**Hand-over note: rear shock absorber for a large scooter**

The customer sells upgrade parts to owners who ride two-up on rough roads and find the standard rear end too soft. They want an adjustable rear shock absorber, spring and damper in one unit, for the right-hand side: 1,500 a year. It is a premium product; feel, finish and adjustment come before cost.

**Fit**
- Top: M10 bolt through a frame slot 20.2 mm wide, whose sides the bolt pulls in.
- Bottom: swing-arm lug 20 mm wide, 30 mm across its round end, M8 bolt. No nut can be reached.
- Both bolts run across the scooter, 350 ± 3 mm apart with the unit extended.
- Room: 35 mm all round the line between the bolts. On one side, in the plane of the wheel, 110 mm is free from the top bolt to 180 mm below it.
- Nothing else on the scooter may be drilled or bracketed.

**Ride**
- 700 N on the unit with the rider aboard, at which it should settle 25 to 40 mm. 3,500 N when it bottoms.
- At least 75 mm of stroke before the end stop.
- At 1 m/s, 500 to 900 N closing and 1,000 to 1,600 N opening.

**Adjustment and service**
- Spring preload over at least 15 mm, with simple tools.
- Closing and opening damping set separately by hand, at least 10 clicks each, no more than 0.5 N m.
- Dealers must be able to change the spring without letting out oil or gas.

**Other**
- 1.8 kg at most, ready to fit.
- Rain, road salt, grit and the pressure hose.

The maker is a small-lot machine shop for turned and milled aluminium. Its spring coiler holds only one pitch, and it has no shot-peening.

# The design

**What the scooter asks of the unit**

The cases are 700 N steady, 3,500 N bottomed, and a sharp hit, for which I take 60 bar in the damper tube and 30 bar in the gas chamber. Every millimetre of stroke costs two of length, one of tube and one of bare rod, so the 350 mm centres rule the layout.

**Where the oil goes when the rod comes in**

1. *Gas beside the damper.* A 12 mm rod entering 75 mm displaces 8.5 cm³. To hold the pressure rise to 1.5 times, the gas needs about 25 cm³. In line with a 30 mm bore that is 36 mm of tube, plus 15 to 20 mm of separator. Cutting the stroke from my 84 mm to 75 mm gives back only 18 mm, so it does not fit. A reservoir on a hose needs a bracket, which is forbidden. The gas therefore goes in a can hung from the head, 60 mm off the axis, with 10 mm between can and spring.

2. *One head, cut from solid.* Eye, tube socket, bridge, valve block and can flange are one piece of 6061-T6. Bolted pieces would add sealed joints under 60 bar, and a casting die is hard to repay at 1,500 a year. One straight 6.8 mm hole, drilled through the valve bore, carries the oil along the bridge.

3. *Tube up, rod down.* The reservoir and its oil stay still with the frame.

**Soft at 700 N, firm at the end**

4. *Two-pitch spring.* 6.5 mm wire on a 50 mm mean diameter with about ten working turns gives 79,000 × 6.5⁴ / (8 × 50³ × 10) = 14 N/mm. The close turns have gaps of 12.1 − 6.5 = 5.6 mm and touch after about 56 mm; the rate then rises to 24.5 N/mm. A constant 14 N/mm spring would suit the shop's coiler, but with 10 mm of preload it reaches only 1,320 N at the bumper, against 1,730 N. I accept a bought spring, with milled ends.

5. *Preload collar on the tube.* The collar runs on M38 × 1.5 and is locked by a set screw on an acetal pad. The thread ends at 22 mm of preload. With the bumper crushed an estimated 5 mm, the spring is then 201.5 − 21.5 − 89 = 91 mm long, against about 82 mm solid.

6. *Spring change with the damper shut.* The collar also runs 23.5 mm up to the head, which frees the spring. The seat lifts 16.5 mm off the clevis and leaves sideways through a 12.5 mm slot, past the 12 mm rod. The spring's end turns, 41.5 mm inside, pass the 39 mm fork and dial.

**Carrying 3,500 N past the dial**

7. *Load path below.* The spring presses on the seat, the seat on the dial cap, and the cap on a shoulder of the clevis. The bumper rests partly on the seat and partly on the end of the clevis neck. The shoulder under the cap has 92 mm² between 18 and 21 mm diameter: 38 MPa if it takes everything. The rebound dial turns free below it.

8. *Fork.* The legs are 8.2 mm thick, so the M8 bolt bears at 3,500 / (2 × 8.2 × 8) = 27 MPa. One leg has a steel thread insert, since no nut can be reached.

9. *Tube.* Its thinnest pressurised wall is 1.08 mm, at the upper thread relief: 6 × 30 / (2 × 1.08) = 83 MPa at 60 bar.

**Two dampings, two hands**

10. *Piston.* Four ports each way are covered by spring-steel shims: three of 0.1 mm with a smaller backing shim for closing, three of 0.15 mm with two smaller ones for opening. The thicker stack gives the higher opening force.

11. *Rebound dial.* It screws along the clevis neck, 1 mm in one turn, and lifts a cross pin and a long needle into a 2.5 mm jet. Sixteen grooves give 16 clicks. Gas pressure holds the needle down with 1 MPa × 7 mm² = 7 N, so no return spring is needed.

12. *Compression knob.* It moves a cone 0.56 mm at the mouth of a hollow bolt, in 12 clicks. A hard twist of 1.5 N m puts 260 N on the stop pin at 5.8 mm radius, so the pin is hardened.

13. *Relief.* Beside the cone, a sprung washer covers four 1.5 mm ports. About 10 N over 7 mm² opens it at 14 bar. A lightly sprung washer on the other face lets the oil return.

**Making 1,500 a year**

- Head: milled from plate, bored, tapped, anodised red. All outer faces are reached from two sides, and inside corners are round.
- Clevis: turned, then milled, with thread reliefs.
- Body: turned from drawn tube, honed and hard anodised; its bores are cut 0.03 mm over for the coat.
- Can: extruded 6063-T6, sawn, bored and threaded. The flutes are only 1.2 mm deep, which keeps the wall even.
- Collar, dial, caps, knob, housing, seat, union, seal head, separator: turned from 6061 bar. Grip notches are open at one end for the cutter.
- Rod: C45, induction hardened, ground and hard chromed; the threads stay soft.
- Shims, spacers and valve washers: laser cut from hard strip and tumbled.
- Top-out plate: cut from 2.5 mm S355 plate and bored.
- Piston (7075-T6) and valve plate: turned, drilled and milled, with flat lands round the ports.
- Needles, jet, hollow bolt, bushes, eye shell and sleeve, acetal spring guide and lock pad: turned.
- Small springs: coiled from stainless wire.
- Bumper, eye rubber, top-out ring: simple rubber shapes without undercuts.

**Bought**

O-rings, rod seal, wiper, PTFE bands, balls, pins, screws, M8 × 1 nut and washer, thread insert, gas valve, main spring.

**Order of assembly**

1. Press the bonded bush into the eye. Put the collar on the body, screw the body into the head, add the spring guide.
2. Build the compression valve, screw it into the head and clamp on the knob at its shut stop. Add union and can.
3. Build the clevis with detents, dial, cross pin and dial cap.
4. Put the needle, its O-ring and guide into the rod, and tighten the clevis on it with the bare rod in a shaft clamp.
5. Slide on bumper, end cap and seal head, then the piston stack. Tighten the nut gently, as its post is hollow. Set the jet on the shut needle.
6. With the eye down, fill with oil, set and bleed the separator, and close the can.
7. Insert the piston, lock the seal head, press in the end cap, shut the bleed screw and charge to 10 bar.
8. Run the collar up, pass the spring over the fork, slip in the seat, set 10 mm of preload and lock.

**Check against the brief**

- Bolts, slot and lug: met. Sleeve 20 mm long with a 10.1 mm bore; fork gap 20.2 mm, open to 18 mm above the bolt; M8 thread in the leg.
- Centres: met, 350 mm against 350 ± 3.
- Room: met. 97 mm of 110 on the reservoir side, down to 163 mm of 180 below the top bolt; 28.3 mm of 35 elsewhere.
- No brackets: met.
- Settling: met by sum as delivered. (700 − 112 N of gas force) / 14 − 10.5 = 32 mm. At the softest setting it is 42 mm, so the unit leaves with the collar 10 mm down. Fully down it is 20 mm: the owner's sheet must give 1.5 to 16.5 mm.
- 3,500 N: to be tested. The shoulder and fork see 38 and 27 MPa, against about 240 MPa yield; the eye rubber sees 3,500 / (16.5 × 15) = 14 MPa. Its strain and the bumper's must be worked out, and both need proof.
- Stroke: met, 84 mm to the bumper against 75. Crush takes it to about 89 mm, so tyre clearance must be checked there.
- Damping: to be tested. I estimate 750 to 850 N closing and 1,150 to 1,400 N opening.
- Preload: met, 22 mm against 15, with a tommy bar and a 2.5 mm hex key.
- Spring change: met, by the lift, slot and clearances in 6.
- Clicks: met, 16 and 12 against 10. Setting the two separately isn't shown: the jet has no check valve, so the rebound dial also bleeds on closing. It needs one, or a sum of the effect. Torque to be tested, estimated at 0.36 and 0.15 N m.
- Mass: met, 1.5 kg dry and about 1.6 kg with some 100 ml of oil, against 1.8 kg.
- Weather: to be tested. Wiper, dial O-rings and anodising guard against it. The compression knob has no seal yet and needs one.
- Cost: not costed.

Weak spots still open:
- At full preload and full crush the spring carries about 2,130 N: 8 × 2,130 × 50 / (π × 6.5³) = 990 MPa before curvature. It needs peened and preset chrome-silicon wire, and the shop cannot peen. The spring is therefore bought from a spring works that winds both pitches, peens and presets; this raises the unit's price. With curvature the stress is about 1,180 MPa, for which the works must prove the fatigue life.
- Gas pressure rises 1.46 times on a slow stroke, but about 1.7 times on a fast one; the damping test must cover both.
- The knob's set screw only turns the needle; hard twists must go to the stop pin. The cone seats as the pin stops, so the screw's share must be worked out.
- A detent hole leaves 0.4 mm of dry skin in the valve housing. It must be cut flat-bottomed, which leaves 1.3 mm.
- The rod's hollow post has 23 mm² under the nut: 60 MPa at 1,400 N. Tightening and fatigue must be added.

design.py (build123d, millimetres) builds the pieces and their assembly, and ends with product, the parts list, where each made piece names the folder of its shop programs. Its other words: bodies: what moves as one, the first standing still; joins: how the copies of a body hold; joints: a tree, each at 0 in the pose drawn; flexible: thin and springy; stops: copies that meet at the end of a range; followers: pushed along until they touch; springs: their two ends; order: each copy with the way it comes from, and how far; show: about six seconds of the product at work; stands: false if it is held, hung or bolted down; mounted: what a wall, door or bench holds; part_of: the larger machine; carries: the load of its use; yearly: how many are made in a year; spec: the ratings, loads, sizes and flows of such a product. Part 1 of 2:

FILE: design.py
"""Rear coilover shock absorber with a piggyback reservoir and click adjusters for rebound and compression."""
from math import cos, degrees, radians, sin, tan

from build123d import *


# Fits, threads and seals
RUN, SLIP, CUT_PLAY = 0.06, 0.2, 0.3  # on the diameter; CUT_PLAY in laser-cut holes
EYE_PRESS, CAP_PRESS, BUSH_PRESS, GUIDE_PRESS = 0.06, 0.08, 0.07, 0.03
BUSH_ROOM, COAT_ROOM = 0.03, 0.03  # on the diameter: the guide bush closes as it is pressed in, and the body's bores as they are hard anodised
EDGE, LEAD_IN, DRILL_POINT, RING_LEAD = 0.5, 0.3, 118, 20  # chamfers
FINE, COARSE, TINY = 1, 1.5, 0.5  # pitches
RELIEF, RELIEF_CUT, MOUTH = 2.4, 1.8, 0.6  # a sealed thread's relief holds its O-ring in the other piece's mouth
CORD, SQUEEZE, LIGHT_SQUEEZE, GLAND = 1.5, 0.8, 0.85, 1.4  # a groove is SQUEEZE cords deep and GLAND cords wide
REAM, REAM_ROOM = 0.2, 0.5  # a reamed hole is drilled so much smaller, and deeper
BALL, BALL_HOLE, CLICK = 3, 3.1, 0.45  # detents
TICK_W, TICK_DEPTH, TICK_L = 1, 0.3, 3.5
LOBES, SCALLOP_R, CHEEK_R = 6, 1, 3

# Heights above the tip of the clevis
BOLT_Z, DIAL_Z, SEAT_Z, NECK_Z, SPRING_Z = 11, 40.5, 60, 76, 87.5
BODY_Z, COLLAR_Z, HEAD_Z, CAN_Z = 178.5, 290, 320.5, 200
CENTRES, RESERVOIR_X = 350, -60

# Clevis, for an M8 bolt and a lug 20 wide and up to 32 across
FORK_W, FLAT_Z, FORK_Z, SHOULDER_Z, NECK_D, SHOULDER_R, NECK_R = 22, 25, 31, 34.5, 25, 2, 4
FORK_D, FORK_FLAT, GAP, CROTCH_Z, BOLT_D, BOLT_HOLE = 39, 18.3, 20.2, 29, 8, 8.2
INSERT_D, INSERT_L, BOLT_PITCH = 9.6, 8, 1.25
INDEX_Z = 28
DETENT_D, DIAL_THREAD, CAP_THREAD, THREAD_RELIEF = 23.6, 22, 18, (1.4, 2)
NECK_RING_Z, NECK_TOP, DETENT_Z, STOP_Z, CAP_Z = 42.2, 43.7, 46, 48.3, 60.5
PIN_D, PIN_L, SLOT_W, SLOT_Z, NEEDLE_HOLE, ROD_MOUTH = 3, 26, 3.2, (54.2, 58.1), 3.4, 2.5
DIAL_THREAD_Z, CAP_THREAD_Z = STOP_Z + THREAD_RELIEF[1], CAP_Z + THREAD_RELIEF[1]

# Rebound dial and its cap
DIAL_D, DIAL_BAND, DIAL_H, DIAL_BAND_H, DIAL_CLICKS = 39, 35.5, 16, 5, 16
DIAL_SCALLOP = dict(d=DIAL_D, depth=1.5, cutter=4, span=35, z=8.5, first=-82)
DIAL_TURN = 180  # each way
DIAL_LIFT = FINE * DIAL_TURN / 360
DIAL_MOUTH, DIAL_STEP = [z + DIAL_LIFT - DIAL_Z for z in (NECK_TOP, STOP_Z)]
DIAL_FLOOR, DIAL_RECESS = 13, 30
DIAL_CAP_D, DIAL_CAP_AF, DIAL_CAP_H = 31.5, 30, 17
SKIRT_BORE, SKIRT_H, SKIRT_RING_Z = PIN_L + 3 * SLIP, 3.5, 1.3  # the cap's skirt stops the dial, seals it, and keeps the cross pin in
DIAL_CAP_Z = DIAL_Z + DIAL_FLOOR + DIAL_LIFT

# Spring, seat, bumper, guide and collar
WIRE, SPRING_L, SPRING_START = 6.5, 201.5, (150, -0.8)  # 14 N/mm, and 24.5 once the close turns touch, after 56 mm
SPRING_NIP = 0.5  # into its seat at the softest setting; 10 mm more at the collar gives 32 mm of sag under 700 N
SPRING_FREE = SPRING_L + SPRING_NIP  # its ends are milled flat, not ground
COILS = [(360, 24, 6.7), (180, 24.5, 23), (1944, 25, 23), (1422, 25, 12.1), (180, 24.5, 12.1), (360, 24, 6.7)]  # degrees, radius, pitch
SEAT_D, SEAT_TOP, SEAT_KNEE, SPIGOT_D, SPIGOT_H, CUP_D = 44, 51.5, 6.5, 40.6, 3.5, 38
SEAT_SLOT, SEAT_LIFT = 12.5, NECK_Z - SEAT_Z + EDGE  # lifted off the clevis, the seat slips off the rod sideways
BUMPER_D, BUMPER_TOP, BUMPER_H, DISH_D, DISH_H = 28, 27, 15, 18, 2  # below its top
GUIDE_D, GUIDE_T = 49.5, COLLAR_Z - SPRING_Z - SPRING_L
COLLAR_D, COLLAR_H, TOMMY_HOLE, LOCK_D, LOCK_ANGLE = 50, 7, (4, 3.5), 5, -90
LOCK_L, LOCK_PITCH, PAD_D, PAD_T = 5, 0.8, 4, 1.5  # the screw takes 0.6 N m, and presses a soft pad into the thread
COLLAR_SCALLOP = dict(d=COLLAR_D, depth=2.5, cutter=8, span=24, z=2.5, first=0)

# Body, end cap and seal head
BODY_D, BODY_L, PRELOAD_THREAD, PRELOAD_Z, END_CAP_T = 37, HEAD_Z - BODY_Z, 38, 75, 3.5
FULL_THREAD_Z = 90  # the thread stops the collar at 22 mm of preload, with the spring 8 mm off solid at full bump; the land below is plain
PRELOAD = (BODY_Z + FULL_THREAD_Z - COLLAR_Z, HEAD_Z - COLLAR_H - COLLAR_Z)  # run up to the head, the collar frees the spring for a swap
COLLAR_WALL = (COLLAR_D - PRELOAD_THREAD) / 2
BORE, BODY_THREAD, BODY_PLUG = 30, 34, 10.5
HONED = BORE + COAT_ROOM
LIP_D, LIP_L, END_CAP_L, END_CAP_HOLE = 34, 6, 4, 14
SEAL_THREAD, SEAL_THREAD_L, SEAL_HEAD_L, SEAL_RING_Z, BIG_CORD = 32, 13, 27, 21, 2
SEAL_D, WIPER_H, SEAL_Z, SEAL_H, BUSH_D, BUSH_L = 18, 4, 8, 4.5, 21, 12
TOP_OUT_D, TOP_OUT_HOLE, TOP_OUT_T, TOP_OUT_SUNK = 25, 16, 4, 2
SPANNER_HOLE, SPANNER_DEPTH, SPANNER_CIRCLE = 3, 3, 25  # pin spanner
SEAL_HEAD_Z = BODY_Z + END_CAP_L
BUSH_Z = SEAL_HEAD_L - TOP_OUT_SUNK - BUSH_L
STACK_Z = SEAL_HEAD_Z + SEAL_HEAD_L - TOP_OUT_SUNK + TOP_OUT_T
STROKE = BODY_Z - END_CAP_T - NECK_Z - BUMPER_H

# Rod, piston and rebound needle. At 1 m/s the piston gives about 600 N in compression, and 1150 to 1400 N in rebound
ROD_D, ROD_PLAY, CHROME = 12, 0.04, 0.015  # 12 f8, for its seals
ROD_GROUND = ROD_D - ROD_PLAY - 2 * CHROME
ROD_FOOT, ROD_NOSE, ROD_THREAD_TOP = 15, (10.6, 3), 13.5  # M12 x 1 with no relief; 20 N m seats the nose on the clevis's floor
ROD_BORE, POST_D, POST_L, POST_THREAD_L, SEAL_CONE, SEAL_CONE_ANGLE = 4, 8, 30, 12.5, 2, 15
ROD_PORT, ROD_PORT_SINK, ROD_PORT_DOWN, NEEDLE_GLAND, NEEDLE_GLAND_L = 2, 3.1, 2, 5.4, 6.2
PLATE_D, PLATE_T, SPACER_D, SPACER_T = 24, 2.5, 10, 0.7  # the plate also limits the compression shims' lift
SHIM_D, SMALL_SHIM_D, COMPRESSION_T, REBOUND_T, SHIMS, SMALL_REBOUND_SHIMS = 25, 19, 0.1, 0.15, 3, 2
PISTON_D, PISTON_H, BAND_W, BAND_T = 29.6, 12, 7, 0.8
PORTS = 4  # each way
PISTON_PORTS = dict(d=4.5, circle=18.6, channel=6, depth=1.7, h=PISTON_H)
JET_THREAD, JET_L, JET_BORE, JET_HEAD, JET_AF, HEAD_T = 5, 6, 2.5, 8, 7, 2.5
JET_GAP = 1  # under its head: the jet is screwed down onto the needle with the dial at its shut stop
NEEDLE_D, NEEDLE_TIP, NEEDLE_TAPER, NEEDLE_GUIDE_L = 3, 1, 30, 4
NEEDLE_BODY, NEEDLE_FOOT, NEEDLE_NECK = 3.5, 12, 31  # the body can't pass the guide, so the gas can't blow the needle out
NEEDLE_SLOPE = 2 * tan(radians(NEEDLE_TAPER))
WASHER_T = 1.6
ROD_Z, ROD_TOP = NECK_Z - ROD_FOOT, STACK_Z + POST_L
ROD_L, ROD_SHOULDER = ROD_TOP - ROD_Z, STACK_Z - ROD_Z
PISTON_Z = STACK_Z + PLATE_T + SPACER_T + (SHIMS + 1) * COMPRESSION_T
PISTON_TOP = PISTON_Z + PISTON_H
WASHER_Z = PISTON_TOP + (SHIMS + SMALL_REBOUND_SHIMS) * REBOUND_T + SPACER_T
PIN_Z = DIAL_Z + DIAL_FLOOR + PIN_D / 2
NEEDLE_Z = PIN_Z + PIN_D / 2
NEEDLE_L = ROD_TOP - JET_L - DIAL_LIFT - NEEDLE_Z + (JET_BORE - NEEDLE_TIP) / NEEDLE_SLOPE

# Head, from the middle of its lower face; the eye is for an M10 bolt
CAP_D, CAP_H, CAP_SLOPE_Z, BLEND_R, FADE_X = 41.5, 22, 17.5, 8, (-25, -35)
EYE_Z, EYE_D, SHELL_D, SHELL_BORE, SLEEVE_D, SLEEVE_BORE = BOLT_Z + CENTRES - HEAD_Z, 29.5, 22, 20, 16.5, 10.1
EYE_W, SLEEVE_L, RUBBER_L, BLOCK_W = 16, 20, 15, 26
ARM_ANGLE, VALVE_AT = 35, (-76.7, -23.1)  # the adjuster's axis, and where it leaves the head
BLOCK_L, BLOCK_TOP, BRIDGE_AT, BRIDGE_TOP, BRIDGE_UNDER, NOTCH = 23.5, 9.5, 38.5, 4.5, -10.5, -13.7
ARM_L, ARM_CHAMFER, RAMP_R, THROAT_R, HEEL_R, HEEL_AT, NOTCH_R = 72, 1.8, 8, 14, 5, (-48, -40.5), 3.5
FLANGE_D, FLANGE_Z, FLANGE_T = 44, -46.5, 3.2
PORT_THREAD, PORT_CORE, PORT_DEPTH, UNION_PLUG, CAP_ROOM = 15, 14, 14, 10, 17.5
VALVE_BORE_L, CHECK_BORE, CHECK_BORE_L = 24.5, 11, 30.5
PASSAGE_D, PASSAGE_OFF, PASSAGE_L, DROP_D, DROP_X, DROP_L = 6.8, -1.5, 73, 3, -63.3, 28
BLEED_D, BLEED_L, BLEED_AT, BLEED_PITCH, BLEED_SEAT = 4, 5, 47, 0.7, (6.4, 0.8)

# Compression adjuster, along its axis from the head's face outward
HOUSING_D, HOUSING_AF, HOUSING_T = 20, 18, 2.7
KNOB_Z, KNOB_D, KNOB_BAND, KNOB_BAND_H, KNOB_H, KNOB_DOME, KNOB_CLICKS = 4, 25, 24, 4, 12.3, 1, 15
KNOB_SCALLOP = dict(d=KNOB_D, depth=1.5, cutter=4, span=21, z=7, first=15)
BOSS_D, BOSS_Z, KNOB_RECESS, KNOB_DETENT_Z, KNOB_DETENT_R = 17.8, 9.5, 6.2, 6.6, 3.3
KNOB_DETENT_ANGLES = (0, KNOB_CLICKS // 2 * 360 / KNOB_CLICKS)  # two balls drop in together
HOUSING_PLUG, NOSE_D, NOSE_Z, NOSE_THREAD, NOSE_PORT_Z = 7.3, 9, -16.5, 5.5, -8.6
STEM_THREAD, STEM_PITCH, STEM_D, STEM_TOP, STEM_SLOT = 4, 0.7, 3, 15.5, (0.6, 1)  # a screwdriver winds the needle in
SPOOL_BORE, SPOOL_TOP, SPOOL_L, SMALL_CORD, CONE_D, CONE_TIP, CONE_ANGLE = 4.5, 1, 5, 1, 3.2, 1.2, 40
GRUB_D, GRUB_L, GRUB_Z, GRUB_ANGLE, GRUB_CLEAR = 3, 8, 13.2, 105, 3.4
GRUB_THREAD_L, GRUB_RUN_OUT = 2 * GRUB_D, STEM_D / 2  # tapped next to the stem only, and the tap runs out in the stem's bore
GRUB_THREAD_R = STEM_D / 2 + GRUB_THREAD_L
KNOB_TURN = 144  # each way, between the ends of a groove that runs over a pin
KNOB_LIFT = STEM_PITCH * KNOB_TURN / 360
SPOOL_Z = SPOOL_TOP - KNOB_LIFT - EDGE  # this shoulder keeps the needle from being blown out
STOP_PIN_D, STOP_PIN_L, STOP_SUNK = 2, 8, 6  # hardened, to bear a hard twist of the knob
STOP_R, STOP_ANGLE, STOP_GROOVE_W, STOP_GROOVE_Z = 5.8, GRUB_ANGLE + 180, 2.8, 8.2
STOP_SPAN = 2 * (KNOB_TURN - degrees((STOP_GROOVE_W - STOP_PIN_D) / 2 / STOP_R))
VALVE_BORE, VALVE_H, DISC_D, DISC_T, DISC_GUIDE, DISC_LIFT = 13.4, 5, 11.6, 0.3, 6.5, 0.7  # a sprung washer on each face of the plate
VALVE_PORTS = dict(d=1.5, circle=9, channel=2, depth=0.9, h=VALVE_H)
VALVE_SEAT_Z, VALVE_SEAT, CHECK_STOP, CHECK_ROOM, BOLT_HEAD, BOLT_AF = -10.7, 2.5, 7.4, 4.2, 10, 9  # the hollow bolt takes 1 N m
VALVE_Z = NOSE_Z - VALVE_H
BOLT_SHANK = VALVE_SEAT_Z - VALVE_Z

# Reservoir, charged with nitrogen to 10 bar
CAN_D, CAN_L, CAN_TAPER, FLUTES, FLUTE_D, FLUTE_DEPTH = 43, 69, (41.2, 6.5), 36, 3, 1.2
UNION_T, UNION_HOLES, UNION_FIRST, LID_D, LID_T = HEAD_Z + FLANGE_Z - CAN_Z - CAN_L, 5, -64, 39, 1.5
CAN_BORE, CAN_THREAD, CAN_PLUG, UNION_BORE = 34, 36, 9, 8
LID_BOSS, GAS_BOSS, WELL_D, WELL_Z, GAS_THREAD, GAS_PLUG = 20, 13, 16, 10, 8, 11
FLOAT_Z, FLOAT_H, FLOAT_CUP, FLOAT_CROWN, FLOAT_BAND_Z, FLOAT_BAND_W, FLOAT_RING_Z = 234.5, 20, 27, 5, 4.5, 5, 14
FLOAT_TRAVEL = STROKE * (ROD_D / CAN_BORE) ** 2
FLOAT_RANGE = (FLOAT_Z + FLOAT_H + CAN_PLUG - CAN_Z - CAN_L, FLOAT_Z - CAN_Z - CAN_PLUG)

# Small springs
DIAL_BALL_R, KNOB_BALL_R = (DETENT_D + SLIP - BALL) / 2 + CLICK, (BOSS_D + SLIP - BALL) / 2 + CLICK
DIAL_SPRING = dict(wire=0.45, outer=2.8, active_coils=12, free_length=20.7, fitted_length=2 * DIAL_BALL_R - BALL)
KNOB_SPRING = dict(wire=0.4, outer=2.8, active_coils=3, free_length=4.1, fitted_length=KNOB_BALL_R - BALL / 2 - KNOB_DETENT_R)
CHECK_SPRING = dict(wire=0.35, outer=8.5, active_coils=3, free_length=8, fitted_length=CHECK_ROOM - DISC_T)
RELIEF_SPRING = dict(wire=0.9, outer=11.2, active_coils=3, free_length=14.5, fitted_length=-HOUSING_PLUG - NOSE_Z - DISC_T)  # opens at 14 bar

ARM_X, ARM_Z = cos(radians(ARM_ANGLE)), sin(radians(ARM_ANGLE))
VALVE = Plane((VALVE_AT[0], 0, VALVE_AT[1]), x_dir=(-ARM_Z, 0, ARM_X), z_dir=(-ARM_X, 0, -ARM_Z))
BLEED = VALVE * Location((PASSAGE_OFF, EYE_W / 2, -BLEED_AT), (-90, 0, 0))
STOP_HOLE = Rot(0, 0, STOP_ANGLE) * Pos(STOP_R, 0, BOSS_Z)
CUT = Mode.SUBTRACT


def turn(z, *steps, mode=Mode.ADD):
    """Revolves steps about Z, from z on: (diameter, to z), or (diameter, diameter, to z) for a cone."""
    points = [(0, z)]
    for *diameters, end in steps:
        points += [(diameters[0] / 2, z), (diameters[-1] / 2, end)]
        z = end
    with BuildSketch(Plane.XZ) as profile:
        Polygon(*dict.fromkeys([*points, (0, z)]), align=None)
    revolve(profile.sketch, Axis.Z, mode=mode)


def bore(z, *steps):
    turn(z, *steps, mode=CUT)


def plug(d, z, length, way=1):
    """Steps of a sealed outside thread, from its shoulder at z."""
    return [(d - RELIEF_CUT, z + way * RELIEF), (d, z + way * (length - EDGE)), (d, d - 2 * EDGE, z + way * length)]


def socket(d, z, length, way=1, pitch=FINE):
    """Steps of the hole for that plug: lead-in, mouth and thread."""
    return [(d + MOUTH + 2 * LEAD_IN, d + MOUTH, z + way * LEAD_IN), (d + MOUTH, z + way * RELIEF), (d, z + way * (length + 1.5 * pitch))]


def drilled(d, z, next_d, way=1):
    """Steps of a hole drilled as far as z, and of the cone that leads an O-ring into the next bore."""
    return [(d, z), (d, next_d, z + way * (d - next_d) / 2 / tan(radians(RING_LEAD)))]


def groove(d, root, z, width):
    with BuildSketch(Plane.XZ) as profile:
        with Locations((root / 2, z)):
            Rectangle(d / 2, width, align=(Align.MIN, Align.CENTER))
    revolve(profile.sketch, Axis.Z, mode=CUT)


def gland(d, cord, z, squeeze=SQUEEZE):
    """Groove for an O-ring that seals in a bore of d."""
    groove(d, d - 2 * squeeze * cord, z, GLAND * cord)


def bevel(piece, size, *rims, how=chamfer):
    """Chamfers or fillets the round edges at these (diameter, z)."""
    circles = piece.edges().filter_by(GeomType.CIRCLE)
    how([e for e in circles for d, z in rims if abs(2 * e.radius - d) + abs(e.arc_center.Z - z) < 1e-4], size)


def radial(z, angle, r):
    """On the radius at that angle, with Z pointing outward."""
    return Rot(0, 0, angle) * Location((r, 0, z), (0, 90, 0))


def hole(d, depth):
    Cylinder(d / 2, depth, align=(Align.CENTER, Align.CENTER, Align.MAX), mode=CUT)


def hexagon(af, z, height):
    with BuildSketch(Plane.XY.offset(z)) as flats:
        Circle(af)
        RegularPolygon(af / 2, 6, major_radius=False, mode=CUT)
    extrude(flats.sketch, height, mode=CUT)


def scallops(d, depth, cutter, span, z, first):
    """Grip pockets round the rim, open upward from z."""
    with BuildPart(mode=Mode.PRIVATE) as pocket:
        with BuildSketch(Plane.XY.offset(z)):
            with BuildLine(mode=Mode.PRIVATE):
                arc = CenterArc((0, 0), (d + cutter) / 2 - depth, first - span / 2, span)
            SlotArc(arc, cutter)
        extrude(amount=d)
        fillet(pocket.edges().group_by(Axis.Z)[0], SCALLOP_R)
    with PolarLocations(0, LOBES):
        add(pocket.part, mode=CUT)


def clicks(band, ball_r, count, depth):
    """Detent grooves in the bore, and on the band a tick for each, where its number stands."""
    with BuildSketch() as grooves:
        with PolarLocations(ball_r, count):
            Circle(BALL / 2)
    extrude(grooves.sketch, depth, mode=CUT)
    with BuildSketch() as ticks:
        with PolarLocations((band + TICK_W) / 2 - TICK_DEPTH, count):
            Circle(TICK_W / 2)
    extrude(ticks.sketch, TICK_L, mode=CUT)


def ports(d, circle, channel, depth, h):
    """Each port has an inlet channel in one face, and is covered by the shims on the other."""
    with PolarLocations(circle / 2, 2 * PORTS):
        Cylinder(d / 2, 2 * h, mode=CUT)
    for z, first in ((0, 0), (h - depth, 180 / PORTS)):
        with BuildSketch(Plane.XY.offset(z)) as channels:
            with PolarLocations(circle, PORTS, first):
                SlotCenterToCenter(circle, channel)
        extrude(channels.sketch, depth, mode=CUT)


def cheeks(half, z0, z1, x=0):
    """Flats at y = +-half from z0 to z1, which run out in a radius."""
    with BuildSketch(Plane.YZ.offset(x)) as sides:
        with Locations((half + 15, (z0 + z1) / 2), (-half - 15, (z0 + z1) / 2)):
            RectangleRounded(30, z1 - z0, CHEEK_R)
    extrude(sides.sketch, 25, both=True, mode=CUT)


def ring(d, hole_d, h, z=0):
    with BuildPart() as piece:
        turn(z, (d, z + h))
        bore(z, (hole_d, z + h))
    return piece.part


def arm(along, across):
    """A place in the head's side view, from the adjuster's face and axis."""
    return VALVE_AT[0] + along * ARM_X - across * ARM_Z, VALVE_AT[1] + along * ARM_Z + across * ARM_X


def head_outline():
    elbow = (-VALVE_AT[1] - BRIDGE_UNDER * ARM_X) / ARM_Z  # where the bridge's underside meets the cap's face
    left, right = arm(-20, NOTCH), RESERVOIR_X + FLANGE_D / 2 + 2
    corners = [
        (left, 0), ((left[0], FLANGE_Z), 0), ((right, FLANGE_Z), 0), ((right, FLANGE_Z + 2), 0), (HEEL_AT, HEEL_R),
        (arm(BLOCK_L, BRIDGE_UNDER), THROAT_R), (arm(elbow, BRIDGE_UNDER), HEEL_R), ((CAP_D / 2 + 2, 0), 0),
        ((CAP_D / 2 + 2, CAP_SLOPE_Z - 2), 0), ((0, CAP_SLOPE_Z + CAP_D / 2), 0), (arm(ARM_L + 20, BRIDGE_TOP), 0),
        (arm(BRIDGE_AT, BRIDGE_TOP), RAMP_R), (arm(BLOCK_L, BLOCK_TOP), RAMP_R), (arm(0, BLOCK_TOP), 0), (arm(0, NOTCH), NOTCH_R)]
    with BuildSketch() as side:
        Polygon(*[point for point, _ in corners], align=None)
        for point, radius in corners:
            if radius:
                fillet(side.vertices().sort_by_distance((*point, 0))[0], radius)
        with Locations((0, EYE_Z)):
            Circle(EYE_D / 2)
        fillet([v for v in side.vertices() if CAP_H < v.Y < EYE_Z - 1], BLEND_R)
    return side.sketch


def arm_plan():
    with BuildSketch() as plan:
        Polygon((-BLOCK_L, 0), (ARM_L, 0), (ARM_L, EYE_W / 2), (BRIDGE_AT, EYE_W / 2), (BLOCK_L, BLOCK_W / 2), (-BLOCK_L, BLOCK_W / 2), align=None)
        fillet(plan.vertices().filter_by_position(Axis.X, BLOCK_L, BRIDGE_AT), RAMP_R)
        mirror(about=Plane.XZ)
    return plan.sketch

def cap_plan():
    """The cap, its blends into the bridge, and the taper in which the bridge's chamfers fade out."""
    with BuildSketch() as plan:
        Polygon((0, 0), (0, EYE_W / 2), (FADE_X[0], EYE_W / 2), (FADE_X[1], EYE_W / 4), (FADE_X[1], 0), align=None)
        mirror(about=Plane.XZ)
        Circle(CAP_D / 2)
        fillet(plan.vertices().filter_by_position(Axis.X, -CAP_D / 2, -1), BLEND_R)
    return plan.sketch


def head_form():
    """The head without its holes."""
    side = Plane.XZ * head_outline()
    with BuildPart() as bridge:
        extrude(Plane(VALVE.origin, x_dir=-VALVE.z_dir, z_dir=VALVE.x_dir) * arm_plan(), ARM_L, both=True)
        extrude(side, BLOCK_W, both=True, mode=Mode.INTERSECT)
        rims = [e for e in bridge.edges() if min(abs((e @ t).Y) for t in (0, 0.5, 1)) > EYE_W / 2 - 0.01 and e.center().Z > FLANGE_Z + 2]
        places = [VALVE.to_local_coords(e.center()) for e in rims]
        chamfer([e for e, p in zip(rims, places) if -ARM_L + 0.1 < p.Z < -3], ARM_CHAMFER)
        with Locations((RESERVOIR_X, 0, FLANGE_Z)):
            add(ring(2 * FLANGE_D, FLANGE_D, UNION_PLUG), mode=CUT)
    with BuildPart() as head:
        extrude(cap_plan(), EYE_Z + EYE_D, both=True)
        with Locations((RESERVOIR_X, 0, FLANGE_Z)):
            Cylinder(FLANGE_D / 2, FLANGE_T + CHEEK_R, align=(Align.CENTER, Align.CENTER, Align.MIN))
        extrude(side, FLANGE_D, both=True, mode=Mode.INTERSECT)
        add(bridge.part)
        cheeks(EYE_W / 2, CAP_H, EYE_Z + EYE_D)
        cheeks(BLOCK_W / 2, FLANGE_Z + FLANGE_T, 0, RESERVOIR_X)
    return head.part


def make_head():
    with BuildPart() as oil_ways:
        turn(0, *socket(PORT_THREAD, 0, HOUSING_PLUG, -1), *drilled(PORT_CORE, -PORT_DEPTH, VALVE_BORE, -1), (VALVE_BORE, -VALVE_BORE_L), (CHECK_BORE, -CHECK_BORE_L))
        with Locations((PASSAGE_OFF, 0, 0)):
            Cylinder(PASSAGE_D / 2, PASSAGE_L, align=(Align.CENTER, Align.CENTER, Align.MAX))
        with Locations((PASSAGE_OFF, 0, -PASSAGE_L)):
            Cone(0, PASSAGE_D / 2, PASSAGE_D / 2 * tan(radians(20)), align=(Align.CENTER, Align.CENTER, Align.MAX))
    with BuildPart() as union_port:
        turn(0, *socket(PORT_THREAD, 0, UNION_PLUG), (PORT_CORE, PORT_DEPTH))
        with Locations((DROP_X - RESERVOIR_X, 0, 0)):
            Cylinder(DROP_D / 2, DROP_L, align=(Align.CENTER, Align.CENTER, Align.MIN))
    with BuildPart() as head:
        add(head_form())
        bore(0, *socket(BODY_THREAD, 0, BODY_PLUG, pitch=COARSE), (BODY_THREAD - COARSE, CAP_ROOM))
        add([VALVE * oil_ways.part, Pos(RESERVOIR_X, 0, FLANGE_Z) * union_port.part], mode=CUT)
        with Locations((0, 0, EYE_Z)):
            Cylinder(SHELL_D / 2, EYE_W, rotation=(90, 0, 0), mode=CUT)
        chamfer(head.edges(Select.LAST).filter_by(GeomType.CIRCLE).filter_by(lambda e: abs(2 * e.radius - SHELL_D) < 1e-4), EDGE)
        with Locations(BLEED):
            hole(*BLEED_SEAT)
            hole(BLEED_D, EYE_W / 2)
    return head.part


def make_eye_shell():
    with BuildPart() as shell:
        add(ring(SHELL_D + EYE_PRESS, SHELL_BORE, EYE_W, -EYE_W / 2))
        bevel(shell, LEAD_IN, (SHELL_D + EYE_PRESS, EYE_W / 2))
    return shell.part


def make_eye_rubber():
    return ring(SHELL_BORE, SLEEVE_D, RUBBER_L, -RUBBER_L / 2)


def make_eye_sleeve():
    with BuildPart() as sleeve:
        add(ring(SLEEVE_D, SLEEVE_BORE, SLEEVE_L, -SLEEVE_L / 2))
        bevel(sleeve, EDGE, *[(d, z) for d in (SLEEVE_D, SLEEVE_BORE) for z in (-SLEEVE_L / 2, SLEEVE_L / 2)])
    return sleeve.part


def make_body():
    thread_end = SEAL_THREAD_L + END_CAP_L + FINE
    with BuildPart() as body:
        turn(0, (BODY_D, PRELOAD_Z - EDGE), (BODY_D, PRELOAD_THREAD, PRELOAD_Z), (PRELOAD_THREAD, BODY_L), *plug(BODY_THREAD, BODY_L, BODY_PLUG))
        bore(0, (LIP_D + COAT_ROOM, LIP_L), (SEAL_THREAD, thread_end), (SEAL_THREAD - FINE, thread_end + 2),
             (SEAL_THREAD - FINE, HONED, thread_end + 4), (HONED, BODY_L + BODY_PLUG))
        bevel(body, LEAD_IN, (BODY_D, 0), (PRELOAD_THREAD, BODY_L))
    return body.part


def make_end_cap():
    with BuildPart() as cap:
        turn(-END_CAP_T, (BODY_D, 0), (LIP_D + CAP_PRESS, END_CAP_L))
        bore(-END_CAP_T, (END_CAP_HOLE, END_CAP_L))
        bevel(cap, EDGE, (BODY_D, -END_CAP_T), (LIP_D + CAP_PRESS, END_CAP_L))
    return cap.part


def make_seal_head():
    flange, top = LIP_L - END_CAP_L, SEAL_HEAD_L
    with BuildPart() as head:
        turn(0, (LIP_D - SLIP, flange), *plug(SEAL_THREAD, flange, SEAL_THREAD_L - flange), (BORE - 2 * RUN, top))
        bore(0, (SEAL_D, WIPER_H), (ROD_D + 2 * SLIP, SEAL_Z), (SEAL_D, BUSH_Z), (BUSH_D, BUSH_Z + BUSH_L), (TOP_OUT_D, top))
        gland(BORE, BIG_CORD, SEAL_RING_Z)
        bevel(head, EDGE, (BORE - 2 * RUN, top), (SEAL_D, BUSH_Z), (SEAL_D, 0))
        with PolarLocations(SPANNER_CIRCLE / 2, 2):
            Cylinder(SPANNER_HOLE / 2, 2 * SPANNER_DEPTH, mode=CUT)
    return head.part


def make_guide_bush():
    with BuildPart() as bush:
        add(ring(BUSH_D + BUSH_PRESS, ROD_D + BUSH_ROOM, BUSH_L))
        bevel(bush, EDGE, (BUSH_D + BUSH_PRESS, 0), (ROD_D + BUSH_ROOM, 0))
    return bush.part


def make_top_out_ring():
    return ring(TOP_OUT_D + 2 * SLIP, TOP_OUT_HOLE, TOP_OUT_T)


COLLAR_HOLES = [radial(COLLAR_H / 2, LOCK_ANGLE + k * 360 / LOBES, COLLAR_D / 2) for k in range(LOBES)]


def make_collar():
    with BuildPart() as collar:
        add(ring(COLLAR_D, PRELOAD_THREAD, COLLAR_H))
        bevel(collar, EDGE, (COLLAR_D, COLLAR_H))
        scallops(**COLLAR_SCALLOP)
        with Locations(COLLAR_HOLES[0]):
            hole(LOCK_D, COLLAR_WALL + 1)
        with Locations(COLLAR_HOLES[1:]):
            hole(*TOMMY_HOLE)
    return collar.part


def make_lock_pad():
    with BuildPart() as pad:
        turn(0, (PAD_D, PAD_T))
    return pad.part


def make_spring_guide():
    with BuildPart() as guide:
        turn(-SPIGOT_H, (SPIGOT_D, 0), (GUIDE_D, GUIDE_T))
        bore(-SPIGOT_H, (PRELOAD_THREAD + SLIP, GUIDE_T))
    return guide.part


def make_spring():  # bought
    angle, z = SPRING_START
    centre, last, points = Vector(), COILS[0][1], []
    for span, radius, pitch in COILS:
        centre += Vector(last - radius, 0).rotate(Axis.Z, angle)
        count = round(span / 20)
        points[-1:] = [centre + Vector(radius, 0, z + pitch * span / 360 * k / count).rotate(Axis.Z, angle + span * k / count) for k in range(count + 1)]
        angle, z, last = angle + span, z + pitch * span / 360, radius
    with BuildPart() as spring:
        with BuildLine():
            path = Spline(points)
        with BuildSketch(Plane(path @ 0, z_dir=path % 0)):
            Circle(WIRE / 2)
        sweep(is_frenet=True)
        Box(SPRING_FREE, SPRING_FREE, SPRING_FREE, align=(Align.CENTER, Align.CENTER, Align.MIN), mode=Mode.INTERSECT)
    return spring.part


def make_seat():
    floor, top = NECK_Z - SEAT_Z, SPRING_Z - SEAT_Z
    with BuildPart() as seat:
        turn(0, (SEAT_D, SEAT_KNEE), (SEAT_D, SEAT_TOP, top - 1), (SEAT_TOP, top), (SPIGOT_D, top + SPIGOT_H))
        fillet(seat.edges().filter_by(GeomType.CIRCLE).group_by(Axis.Z)[1], 20)
        bore(0, (DIAL_CAP_D + SLIP, DIAL_CAP_Z + DIAL_CAP_H - SEAT_Z), (CAP_THREAD + 2 * SLIP, floor), (CUP_D - 4, CUP_D, floor + 4), (CUP_D, top + SPIGOT_H))
        bevel(seat, EDGE, (SEAT_D, 0), (SPIGOT_D, top + SPIGOT_H))
        Box(SEAT_SLOT, SEAT_TOP, SEAT_TOP, align=(Align.CENTER, Align.MIN, Align.MIN), mode=CUT)  # it also drains the cup
    return seat.part


def make_bumper():
    with BuildPart() as bumper:
        turn(0, (BUMPER_D, BUMPER_TOP, BUMPER_H))
        fillet(bumper.edges().group_by(Axis.Z)[-1], 1.5)
        bore(0, (ROD_D - 2 * SLIP, BUMPER_H - DISH_H), (DISH_D - DISH_H, DISH_D, BUMPER_H))
    return bumper.part


def make_rod():
    with BuildPart() as rod:
        turn(0, ROD_NOSE, (ROD_D, ROD_THREAD_TOP), (ROD_GROUND, ROD_SHOULDER - SEAL_CONE),
             (ROD_GROUND, ROD_GROUND - 2 * SEAL_CONE * tan(radians(SEAL_CONE_ANGLE)), ROD_SHOULDER), (POST_D, ROD_L))
        bore(0, (NEEDLE_GLAND, NEEDLE_GLAND_L), (ROD_BORE, ROD_L - JET_L - 4), (JET_THREAD - TINY, ROD_L - JET_L - 2), (JET_THREAD, ROD_L))
        bevel(rod, EDGE, (POST_D, ROD_L), (ROD_D, ROD_NOSE[1]), (NEEDLE_GLAND, 0))
        with Locations([radial(ROD_SHOULDER - ROD_PORT_DOWN, angle, ROD_D / 2) for angle in (0, 180)]):
            CounterSinkHole(ROD_PORT / 2, ROD_PORT_SINK / 2, ROD_D / 2, 90)
    return rod.part


def fork_outline():
    with BuildSketch() as outline:
        flare = NECK_D / 2 + 2
        Polygon((0, BOLT_Z), (FORK_W / 2, BOLT_Z), (FORK_W / 2, FORK_Z), (flare, FORK_Z + 12), (flare, NECK_Z), (0, NECK_Z), align=None)
        fillet(outline.vertices().filter_by_position(Axis.Y, FORK_Z, FORK_Z), 10)
        mirror(about=Plane.YZ)
        with Locations((0, BOLT_Z)):
            Circle(FORK_W / 2)
    return outline.sketch


def make_clevis():
    with BuildPart() as clevis:
        turn(0, (FORK_D, FORK_Z), (FORK_D, NECK_D, SHOULDER_Z), (NECK_D, NECK_TOP), (DETENT_D, STOP_Z), (DIAL_THREAD - THREAD_RELIEF[0], DIAL_THREAD_Z),
             (DIAL_THREAD, CAP_Z), (CAP_THREAD - THREAD_RELIEF[0], CAP_THREAD_Z), (CAP_THREAD, NECK_Z))
        bevel(clevis, SHOULDER_R, (FORK_D, FORK_Z), how=fillet)
        bevel(clevis, NECK_R, (NECK_D, SHOULDER_Z), how=fillet)
        bevel(clevis, EDGE, (DIAL_THREAD, CAP_Z), (CAP_THREAD, NECK_Z))
        gland(NECK_D + SLIP, SMALL_CORD, NECK_RING_Z, LIGHT_SQUEEZE)
        bore(NECK_Z, (ROD_D + MOUTH, NECK_Z - ROD_MOUTH), (ROD_D, ROD_Z + 1.5 * FINE), (ROD_D - FINE, ROD_Z), (NEEDLE_HOLE, SLOT_Z[1]))
        extrude(Plane.XZ * fork_outline(), FORK_D, both=True, mode=Mode.INTERSECT)
        cheeks(FORK_FLAT, -FLAT_Z, FLAT_Z + EDGE)
        with BuildSketch(Plane.YZ):
            RectangleRounded(GAP, 2 * CROTCH_Z, CHEEK_R)
        extrude(amount=FORK_W, both=True, mode=CUT)
        for angle, d in ((-90, INSERT_D), (90, BOLT_HOLE)):
            with Locations(radial(BOLT_Z, angle, FORK_D / 2)):
                hole(d, FORK_D / 2)
        with BuildSketch(Plane.XZ):  # for the cross pin and the detent
            with Locations((0, sum(SLOT_Z) / 2)):
                SlotCenterToCenter(SLOT_Z[1] - SLOT_Z[0], SLOT_W, rotation=90)
            with Locations((0, DETENT_Z)):
                Circle(BALL_HOLE / 2)
        extrude(amount=NECK_D, both=True, mode=CUT)
        with BuildSketch(Plane.XZ.offset(FORK_D / 2 - TICK_DEPTH)):  # index for the dial
            with Locations((0, INDEX_Z)):
                SlotOverall(TICK_L, TICK_W, rotation=90)
        extrude(amount=1, mode=CUT)
    return clevis.part


def make_dial():
    with BuildPart() as dial:
        turn(0, (DIAL_BAND, DIAL_BAND_H), (DIAL_BAND, DIAL_D, DIAL_BAND_H + 2), (DIAL_D, DIAL_H))
        bore(0, (NECK_D + SLIP, DIAL_MOUTH), (NECK_D + SLIP, DETENT_D + SLIP, DIAL_MOUTH + (NECK_D - DETENT_D) / 2), (DETENT_D + SLIP, DIAL_STEP),
             (DIAL_THREAD, DIAL_FLOOR), (DIAL_RECESS, DIAL_H))
        bevel(dial, 1, (DIAL_D, DIAL_H))
        bevel(dial, EDGE, (DIAL_BAND, 0), (NECK_D + SLIP, 0))
        bevel(dial, LEAD_IN, (DIAL_RECESS, DIAL_H))
        scallops(**DIAL_SCALLOP)
        clicks(DIAL_BAND, DIAL_BALL_R, DIAL_CLICKS, DIAL_STEP)
    return dial.part


def make_dial_cap():
    with BuildPart() as cap:
        turn(0, (DIAL_RECESS - SLIP, SKIRT_H), (DIAL_CAP_D, DIAL_CAP_H))
        bore(0, (SKIRT_BORE, CAP_Z - DIAL_CAP_Z), (CAP_THREAD, DIAL_CAP_H))
        gland(DIAL_RECESS, SMALL_CORD, SKIRT_RING_Z, LIGHT_SQUEEZE)
        hexagon(DIAL_CAP_AF, 0, DIAL_CAP_H)
    return cap.part


def make_rebound_needle():
    with BuildPart() as needle:
        turn(0, (NEEDLE_D, NEEDLE_FOOT), (NEEDLE_BODY, NEEDLE_L - NEEDLE_NECK), (NEEDLE_D, NEEDLE_L - (NEEDLE_D - NEEDLE_TIP) / NEEDLE_SLOPE),
             (NEEDLE_D, NEEDLE_TIP, NEEDLE_L))
        bevel(needle, LEAD_IN, (NEEDLE_D, 0))
    return needle.part


def make_needle_guide():
    with BuildPart() as guide:
        add(ring(NEEDLE_GLAND + GUIDE_PRESS, NEEDLE_D + SLIP / 2, NEEDLE_GUIDE_L))
        bevel(guide, LEAD_IN, (NEEDLE_GLAND + GUIDE_PRESS, NEEDLE_GUIDE_L))
    return guide.part


def make_jet():
    with BuildPart() as jet:
        turn(-JET_L, (JET_THREAD, 0), (JET_THREAD - 0.8, JET_GAP), (JET_HEAD, JET_GAP + HEAD_T))
        bore(-JET_L, (JET_BORE, JET_GAP + HEAD_T))
        bevel(jet, LEAD_IN, (JET_THREAD, -JET_L))
        hexagon(JET_AF, JET_GAP, HEAD_T)
    return jet.part


def make_top_out_plate():
    return ring(PLATE_D, POST_D + SLIP, PLATE_T)


def make_spacer():
    return ring(SPACER_D, POST_D + CUT_PLAY, SPACER_T)


def make_compression_shim():
    return ring(SHIM_D, POST_D + CUT_PLAY, COMPRESSION_T)


def make_small_compression_shim():
    return ring(SMALL_SHIM_D, POST_D + CUT_PLAY, COMPRESSION_T)


def make_rebound_shim():
    return ring(SHIM_D, POST_D + CUT_PLAY, REBOUND_T)


def make_small_rebound_shim():
    return ring(SMALL_SHIM_D, POST_D + CUT_PLAY, REBOUND_T)


def make_piston():
    with BuildPart() as piston:
        add(ring(PISTON_D, POST_D + SLIP / 2, PISTON_H))
        groove(BORE, BORE - 2 * BAND_T, PISTON_H / 2, BAND_W + SLIP)
        gland(BORE - 2 * BAND_T, BIG_CORD, PISTON_H / 2)
        ports(**PISTON_PORTS)
    return piston.part

def make_valve_housing():
    with BuildPart() as housing:
        turn(0, (HOUSING_D, HOUSING_T), (BOSS_D, BOSS_Z))
        turn(0, *plug(PORT_THREAD, 0, HOUSING_PLUG, -1), (NOSE_D, NOSE_Z + DISC_T + DISC_LIFT), (DISC_GUIDE, NOSE_Z))
        bore(NOSE_Z, (NOSE_THREAD, VALVE_SEAT_Z + 2 * TINY), *drilled(NOSE_THREAD - TINY, -HOUSING_PLUG, SPOOL_BORE), (SPOOL_BORE, SPOOL_TOP),
             (SPOOL_BORE - REAM, SPOOL_TOP + REAM_ROOM), (STEM_THREAD, BOSS_Z))
        bevel(housing, EDGE, (BOSS_D, BOSS_Z))
        hexagon(HOUSING_AF, 0, HOUSING_T)
        with Locations(radial(NOSE_PORT_Z, 0, NOSE_D / 2)):
            hole(ROD_PORT, NOSE_D)
        with Locations([radial(KNOB_DETENT_Z, angle, BOSS_D / 2) for angle in KNOB_DETENT_ANGLES]):
            hole(BALL_HOLE, BOSS_D / 2 - KNOB_DETENT_R)
        with Locations(STOP_HOLE):
            hole(STOP_PIN_D, STOP_SUNK)
    return housing.part


def make_compression_needle():  # seated first, then the knob is clamped on it at its shut stop
    slope = 2 * tan(radians(CONE_ANGLE))
    tip = VALVE_SEAT_Z + KNOB_LIFT - (VALVE_SEAT - CONE_TIP) / slope
    with BuildPart() as needle:
        turn(tip, (CONE_TIP, CONE_D, tip + (CONE_D - CONE_TIP) / slope), (CONE_D, SPOOL_Z - SPOOL_L), (SPOOL_BORE - RUN, SPOOL_Z),
             (STEM_D, SPOOL_Z + 1.5), (STEM_THREAD, BOSS_Z - 1), (STEM_THREAD, STEM_D - RUN, BOSS_Z - EDGE), (STEM_D - RUN, STEM_TOP))
        gland(SPOOL_BORE, SMALL_CORD, SPOOL_Z - SPOOL_L / 2)
        with Locations((0, 0, STEM_TOP)):
            Box(STEM_D, STEM_SLOT[0], 2 * STEM_SLOT[1], mode=CUT)
    return needle.part


GRUB_MOUTH, GRUB_THREAD = [radial(GRUB_Z - KNOB_Z, GRUB_ANGLE, r) for r in (KNOB_D / 2, GRUB_THREAD_R)]


def make_knob():
    with BuildPart() as knob:
        turn(0, (KNOB_BAND, KNOB_BAND_H), (KNOB_BAND, KNOB_D, KNOB_BAND_H + 1), (KNOB_D, KNOB_H - EDGE))
        with BuildSketch(Plane.XZ):
            with BuildLine():
                rim = Polyline((0, KNOB_H + KNOB_DOME), (0, KNOB_H - EDGE), (KNOB_D / 2, KNOB_H - EDGE), (KNOB_D / 2 - EDGE, KNOB_H))
                TangentArc(rim @ 0, rim @ 1, tangent=(1, 0))
            make_face()
        revolve(axis=Axis.Z)
        bore(0, (BOSS_D + SLIP, KNOB_RECESS), (STEM_D, STEM_TOP - KNOB_Z + EDGE))
        bevel(knob, EDGE, (KNOB_BAND, 0), (BOSS_D + SLIP, 0))
        scallops(**KNOB_SCALLOP)
        clicks(KNOB_BAND, KNOB_BALL_R, KNOB_CLICKS, KNOB_RECESS - 1)
        with BuildSketch():  # groove for the stop pin
            with BuildLine(mode=Mode.PRIVATE):
                arc = CenterArc((0, 0), STOP_R, STOP_ANGLE - STOP_SPAN / 2, STOP_SPAN)
            SlotArc(arc, STOP_GROOVE_W)
        extrude(amount=STOP_GROOVE_Z, mode=CUT)
        with Locations(GRUB_MOUTH):  # for the set screw
            hole(GRUB_CLEAR, KNOB_D / 2 - GRUB_THREAD_R)
        with Locations(GRUB_THREAD):
            hole(GRUB_D, GRUB_THREAD_L + GRUB_RUN_OUT)
    return knob.part


def make_hollow_bolt():
    under = -CHECK_ROOM - HEAD_T
    with BuildPart() as bolt:
        turn(under, (BOLT_HEAD, -CHECK_ROOM), (CHECK_STOP, -DISC_T - DISC_LIFT), (DISC_GUIDE, 0), (NOSE_THREAD, BOLT_SHANK))
        bore(under, (VALVE_SEAT, BOLT_SHANK))
        bevel(bolt, LEAD_IN, (NOSE_THREAD, BOLT_SHANK))
        hexagon(BOLT_AF, under, HEAD_T)
    return bolt.part


def make_valve_plate():
    with BuildPart() as plate:
        add(ring(VALVE_BORE - SLIP, NOSE_THREAD + SLIP / 2, VALVE_H))
        gland(VALVE_BORE, SMALL_CORD, VALVE_H / 2)
        ports(**VALVE_PORTS)
    return plate.part


def make_valve_washer():
    return ring(DISC_D, DISC_GUIDE + CUT_PLAY, DISC_T)


def small_spring(wire, outer, fitted_length, **_):
    return ring(outer, outer - 2 * wire, fitted_length)


def make_dial_spring():
    return small_spring(**DIAL_SPRING)


def make_knob_spring():
    return small_spring(**KNOB_SPRING)


def make_check_spring():
    return small_spring(**CHECK_SPRING)


def make_relief_spring():
    return small_spring(**RELIEF_SPRING)


def make_union():
    with BuildPart() as union:
        turn(0, (FLANGE_D, UNION_T), *plug(PORT_THREAD, UNION_T, UNION_PLUG))
        turn(0, *plug(CAN_THREAD, 0, CAN_PLUG, -1))
        bore(-CAN_PLUG, (UNION_BORE, UNION_T + UNION_PLUG))
        bevel(union, LEAD_IN, (FLANGE_D, 0), (FLANGE_D, UNION_T))
        with Locations([radial(UNION_T / 2, UNION_FIRST + k * 360 / UNION_HOLES, FLANGE_D / 2) for k in range(UNION_HOLES)]):
            hole(SPANNER_HOLE, SPANNER_DEPTH)
    return union.part


def can_section():
    with BuildSketch() as section:
        Circle(CAN_D / 2)
        with PolarLocations((CAN_D + FLUTE_D) / 2 - FLUTE_DEPTH, FLUTES, 180 / FLUTES):
            Circle(FLUTE_D / 2, mode=CUT)
    return section.sketch


def make_can():
    with BuildPart() as can:
        extrude(can_section(), CAN_L)
        turn(0, (CAN_TAPER[0], CAN_D, CAN_TAPER[1]), (CAN_D + 1, CAN_L), mode=Mode.INTERSECT)
        for z, way in ((0, 1), (CAN_L, -1)):
            bore(z, *socket(CAN_THREAD, z, CAN_PLUG, way), (CAN_THREAD - FINE, z + way * (CAN_PLUG + 3)),
                 (CAN_THREAD - FINE, CAN_BORE, z + way * (CAN_PLUG + 4.5)), (CAN_BORE, CAN_L / 2))
    return can.part


def make_separator():  # the tapped hole takes a setting rod, and then a bleed screw
    with BuildPart() as separator:
        turn(0, (CAN_BORE - 2 * SLIP, FLOAT_H))
        bore(0, (FLOAT_CUP, FLOAT_H - FLOAT_CROWN), (BLEED_SEAT[0], FLOAT_H - FLOAT_CROWN + BLEED_SEAT[1]), (BLEED_D, FLOAT_H))
        groove(CAN_BORE, CAN_BORE - 2 * BAND_T, FLOAT_BAND_Z, FLOAT_BAND_W + SLIP)
        gland(CAN_BORE, BIG_CORD, FLOAT_RING_Z)
        bevel(separator, EDGE, (CAN_BORE - 2 * SLIP, 0), (CAN_BORE - 2 * SLIP, FLOAT_H))
    return separator.part


def make_reservoir_cap():
    with BuildPart() as cap:
        turn(-LID_T, (LID_D, 0), *plug(CAN_THREAD, 0, CAN_PLUG), (LID_BOSS, WELL_Z + RELIEF), (GAS_BOSS, WELL_Z + GAS_PLUG))
        bore(-LID_T, (WELL_D, WELL_Z), *socket(GAS_THREAD, WELL_Z, GAS_PLUG))
        bevel(cap, 1, (LID_D, -LID_T))
        with Locations((0, 0, -LID_T)), PolarLocations(SPANNER_CIRCLE / 2, 2):
            Cylinder(SPANNER_HOLE / 2, 2 * SPANNER_DEPTH, mode=CUT)
    return cap.part


# Bought parts
O_RINGS = {"Body O-ring": (32, CORD), "Can O-ring": (34, CORD), "Port O-ring": (13, CORD), "Gas O-ring": (6, CORD), "Needle O-ring": (2.8, CORD),
           "Seal head O-ring": (26.5, BIG_CORD), "Piston O-ring": (25, BIG_CORD), "Separator O-ring": (30.5, BIG_CORD),
           "Valve O-ring": (11.5, SMALL_CORD), "Stem O-ring": (2.7, SMALL_CORD), "Bleed O-ring": (BLEED_D, SMALL_CORD),
           "Neck O-ring": (23, SMALL_CORD), "Skirt O-ring": (28, SMALL_CORD)}


def o_ring(name):
    inside, cord = O_RINGS[name]
    return Torus((inside + cord) / 2, cord / 2)


def lip_seal(h):
    """A U-ring whose lips point up."""
    inner, outer = ROD_D / 2, SEAL_D / 2
    with BuildPart() as seal:
        with BuildSketch(Plane.XZ):
            Polygon((inner + 0.1, 0), (outer, 0), (outer + 0.25, h), (outer - 1, h), ((inner + outer) / 2, h / 2), (inner + 1, h), (inner - 0.3, h), align=None)
        revolve(axis=Axis.Z)
    return seal.part


def band(d, width):
    """A split PTFE band for a bore of d."""
    with BuildPart() as piece:
        add(ring(d, d - 2 * BAND_T, width, -width / 2))
        with Locations((d / 2, 0, 0)):
            Box(4 * BAND_T, SLIP / 2, 2 * width, rotation=(45, 0, 0), mode=CUT)
    return piece.part


def dowel(d, length):
    with BuildPart() as pin:
        turn(0, (d, length))
        bevel(pin, d / 10, (d, 0), (d, length))
    return pin.part


def screw(d, length, key, head=None):
    """A set screw below z = 0, or with a button head (diameter, height) above it."""
    top = head[1] if head else 0
    with BuildPart() as piece:
        turn(-length, (0.77 * d, d, 0.12 * d - length), (d, 0), *([(head[0], 0.3), (head[0], d, top)] if head else []))
        with BuildSketch(Plane.XY.offset(top)):
            RegularPolygon(key / 2, 6, major_radius=False)
        extrude(amount=-0.4 * d, mode=CUT)
    return piece.part


def make_nut():
    with BuildPart() as nut:
        turn(0, (13, 15, 0.8), (15, 6), (15, 13, 6.8), (12.2, 10.4, 9.2))
        hexagon(13, 0, 6.8)
        bore(0, (POST_D, 9.2))
    return nut.part


def make_gas_valve():
    with BuildPart() as valve:
        turn(-WELL_Z, (7.7, -3), (11.5, 0), *plug(GAS_THREAD, 0, GAS_PLUG))
        hexagon(10, -3, 3)
        bore(-WELL_Z, (5, 2 - WELL_Z))
    return valve.part


def thread(male, d, pitch, z0, z1, place=Location()):
    return {"male": male, "d": d, "pitch": pitch, "from": tuple((place * Pos(0, 0, z0)).position), "to": tuple((place * Pos(0, 0, z1)).position)}


def plug_thread(d, z, length, way=1, pitch=FINE):
    return thread(True, d, pitch, z + way * length, z + way * RELIEF)


def socket_thread(d, z, length, way=1, pitch=FINE, place=Location()):
    return thread(False, d, pitch, z + way * RELIEF, z + way * (length + 1.5 * pitch), place)


THREADS = {
    "Head": [socket_thread(BODY_THREAD, 0, BODY_PLUG, pitch=COARSE), socket_thread(PORT_THREAD, FLANGE_Z, UNION_PLUG, place=Pos(RESERVOIR_X, 0)),
             socket_thread(PORT_THREAD, 0, HOUSING_PLUG, -1, place=VALVE.location), thread(False, BLEED_D, BLEED_PITCH, 0, -BLEED_L, BLEED)],
    "Body": [thread(True, PRELOAD_THREAD, COARSE, BODY_L, FULL_THREAD_Z), plug_thread(BODY_THREAD, BODY_L, BODY_PLUG, pitch=COARSE),
             thread(False, SEAL_THREAD, FINE, LIP_L, SEAL_THREAD_L + END_CAP_L + FINE)],
    "Seal head": [plug_thread(SEAL_THREAD, LIP_L - END_CAP_L, SEAL_THREAD_L - LIP_L + END_CAP_L)],
    "Collar": [thread(False, PRELOAD_THREAD, COARSE, COLLAR_H, 0), thread(False, LOCK_D, LOCK_PITCH, 0, -COLLAR_WALL, COLLAR_HOLES[0])],
    "Rod": [thread(True, ROD_D, FINE, ROD_NOSE[1], ROD_THREAD_TOP), thread(True, POST_D, FINE, ROD_L, ROD_L - POST_THREAD_L),
            thread(False, JET_THREAD, TINY, ROD_L, ROD_L - JET_L - 2)],
    "Clevis": [thread(True, CAP_THREAD, FINE, NECK_Z, CAP_THREAD_Z), thread(True, DIAL_THREAD, FINE, CAP_Z, DIAL_THREAD_Z),
               thread(False, ROD_D, FINE, NECK_Z - ROD_MOUTH, ROD_Z + 1.5 * FINE),
               thread(False, INSERT_D, BOLT_PITCH, FORK_FLAT, GAP / 2, radial(BOLT_Z, -90, 0))],
    "Dial": [thread(False, DIAL_THREAD, FINE, DIAL_STEP, DIAL_FLOOR)],
    "Dial cap": [thread(False, CAP_THREAD, FINE, CAP_Z - DIAL_CAP_Z, DIAL_CAP_H)],
    "Jet": [thread(True, JET_THREAD, TINY, -JET_L, 0)],
    "Valve housing": [plug_thread(PORT_THREAD, 0, HOUSING_PLUG, -1), thread(False, NOSE_THREAD, TINY, NOSE_Z, VALVE_SEAT_Z + 2 * TINY),
                      thread(False, STEM_THREAD, STEM_PITCH, BOSS_Z, SPOOL_TOP + REAM_ROOM)],
    "Compression needle": [thread(True, STEM_THREAD, STEM_PITCH, BOSS_Z - EDGE, SPOOL_Z + 1.5)],
    "Knob": [thread(False, GRUB_D, TINY, 0, -GRUB_THREAD_L, GRUB_THREAD)],
    "Hollow bolt": [thread(True, NOSE_THREAD, TINY, BOLT_SHANK, VALVE_H - 1)],
    "Union": [plug_thread(PORT_THREAD, UNION_T, UNION_PLUG), plug_thread(CAN_THREAD, 0, CAN_PLUG, -1)],
    "Can": [socket_thread(CAN_THREAD, 0, CAN_PLUG), socket_thread(CAN_THREAD, CAN_L, CAN_PLUG, -1)],
    "Separator": [thread(False, BLEED_D, BLEED_PITCH, FLOAT_H - FLOAT_CROWN + BLEED_SEAT[1], FLOAT_H)],
    "Reservoir cap": [plug_thread(CAN_THREAD, 0, CAN_PLUG), thread(False, GAS_THREAD, FINE, WELL_Z + RELIEF, WELL_Z + GAS_PLUG)],
}


def up(z):
    return Pos(0, 0, z)


def in_can(z):
    return Pos(RESERVOIR_X, 0, z)
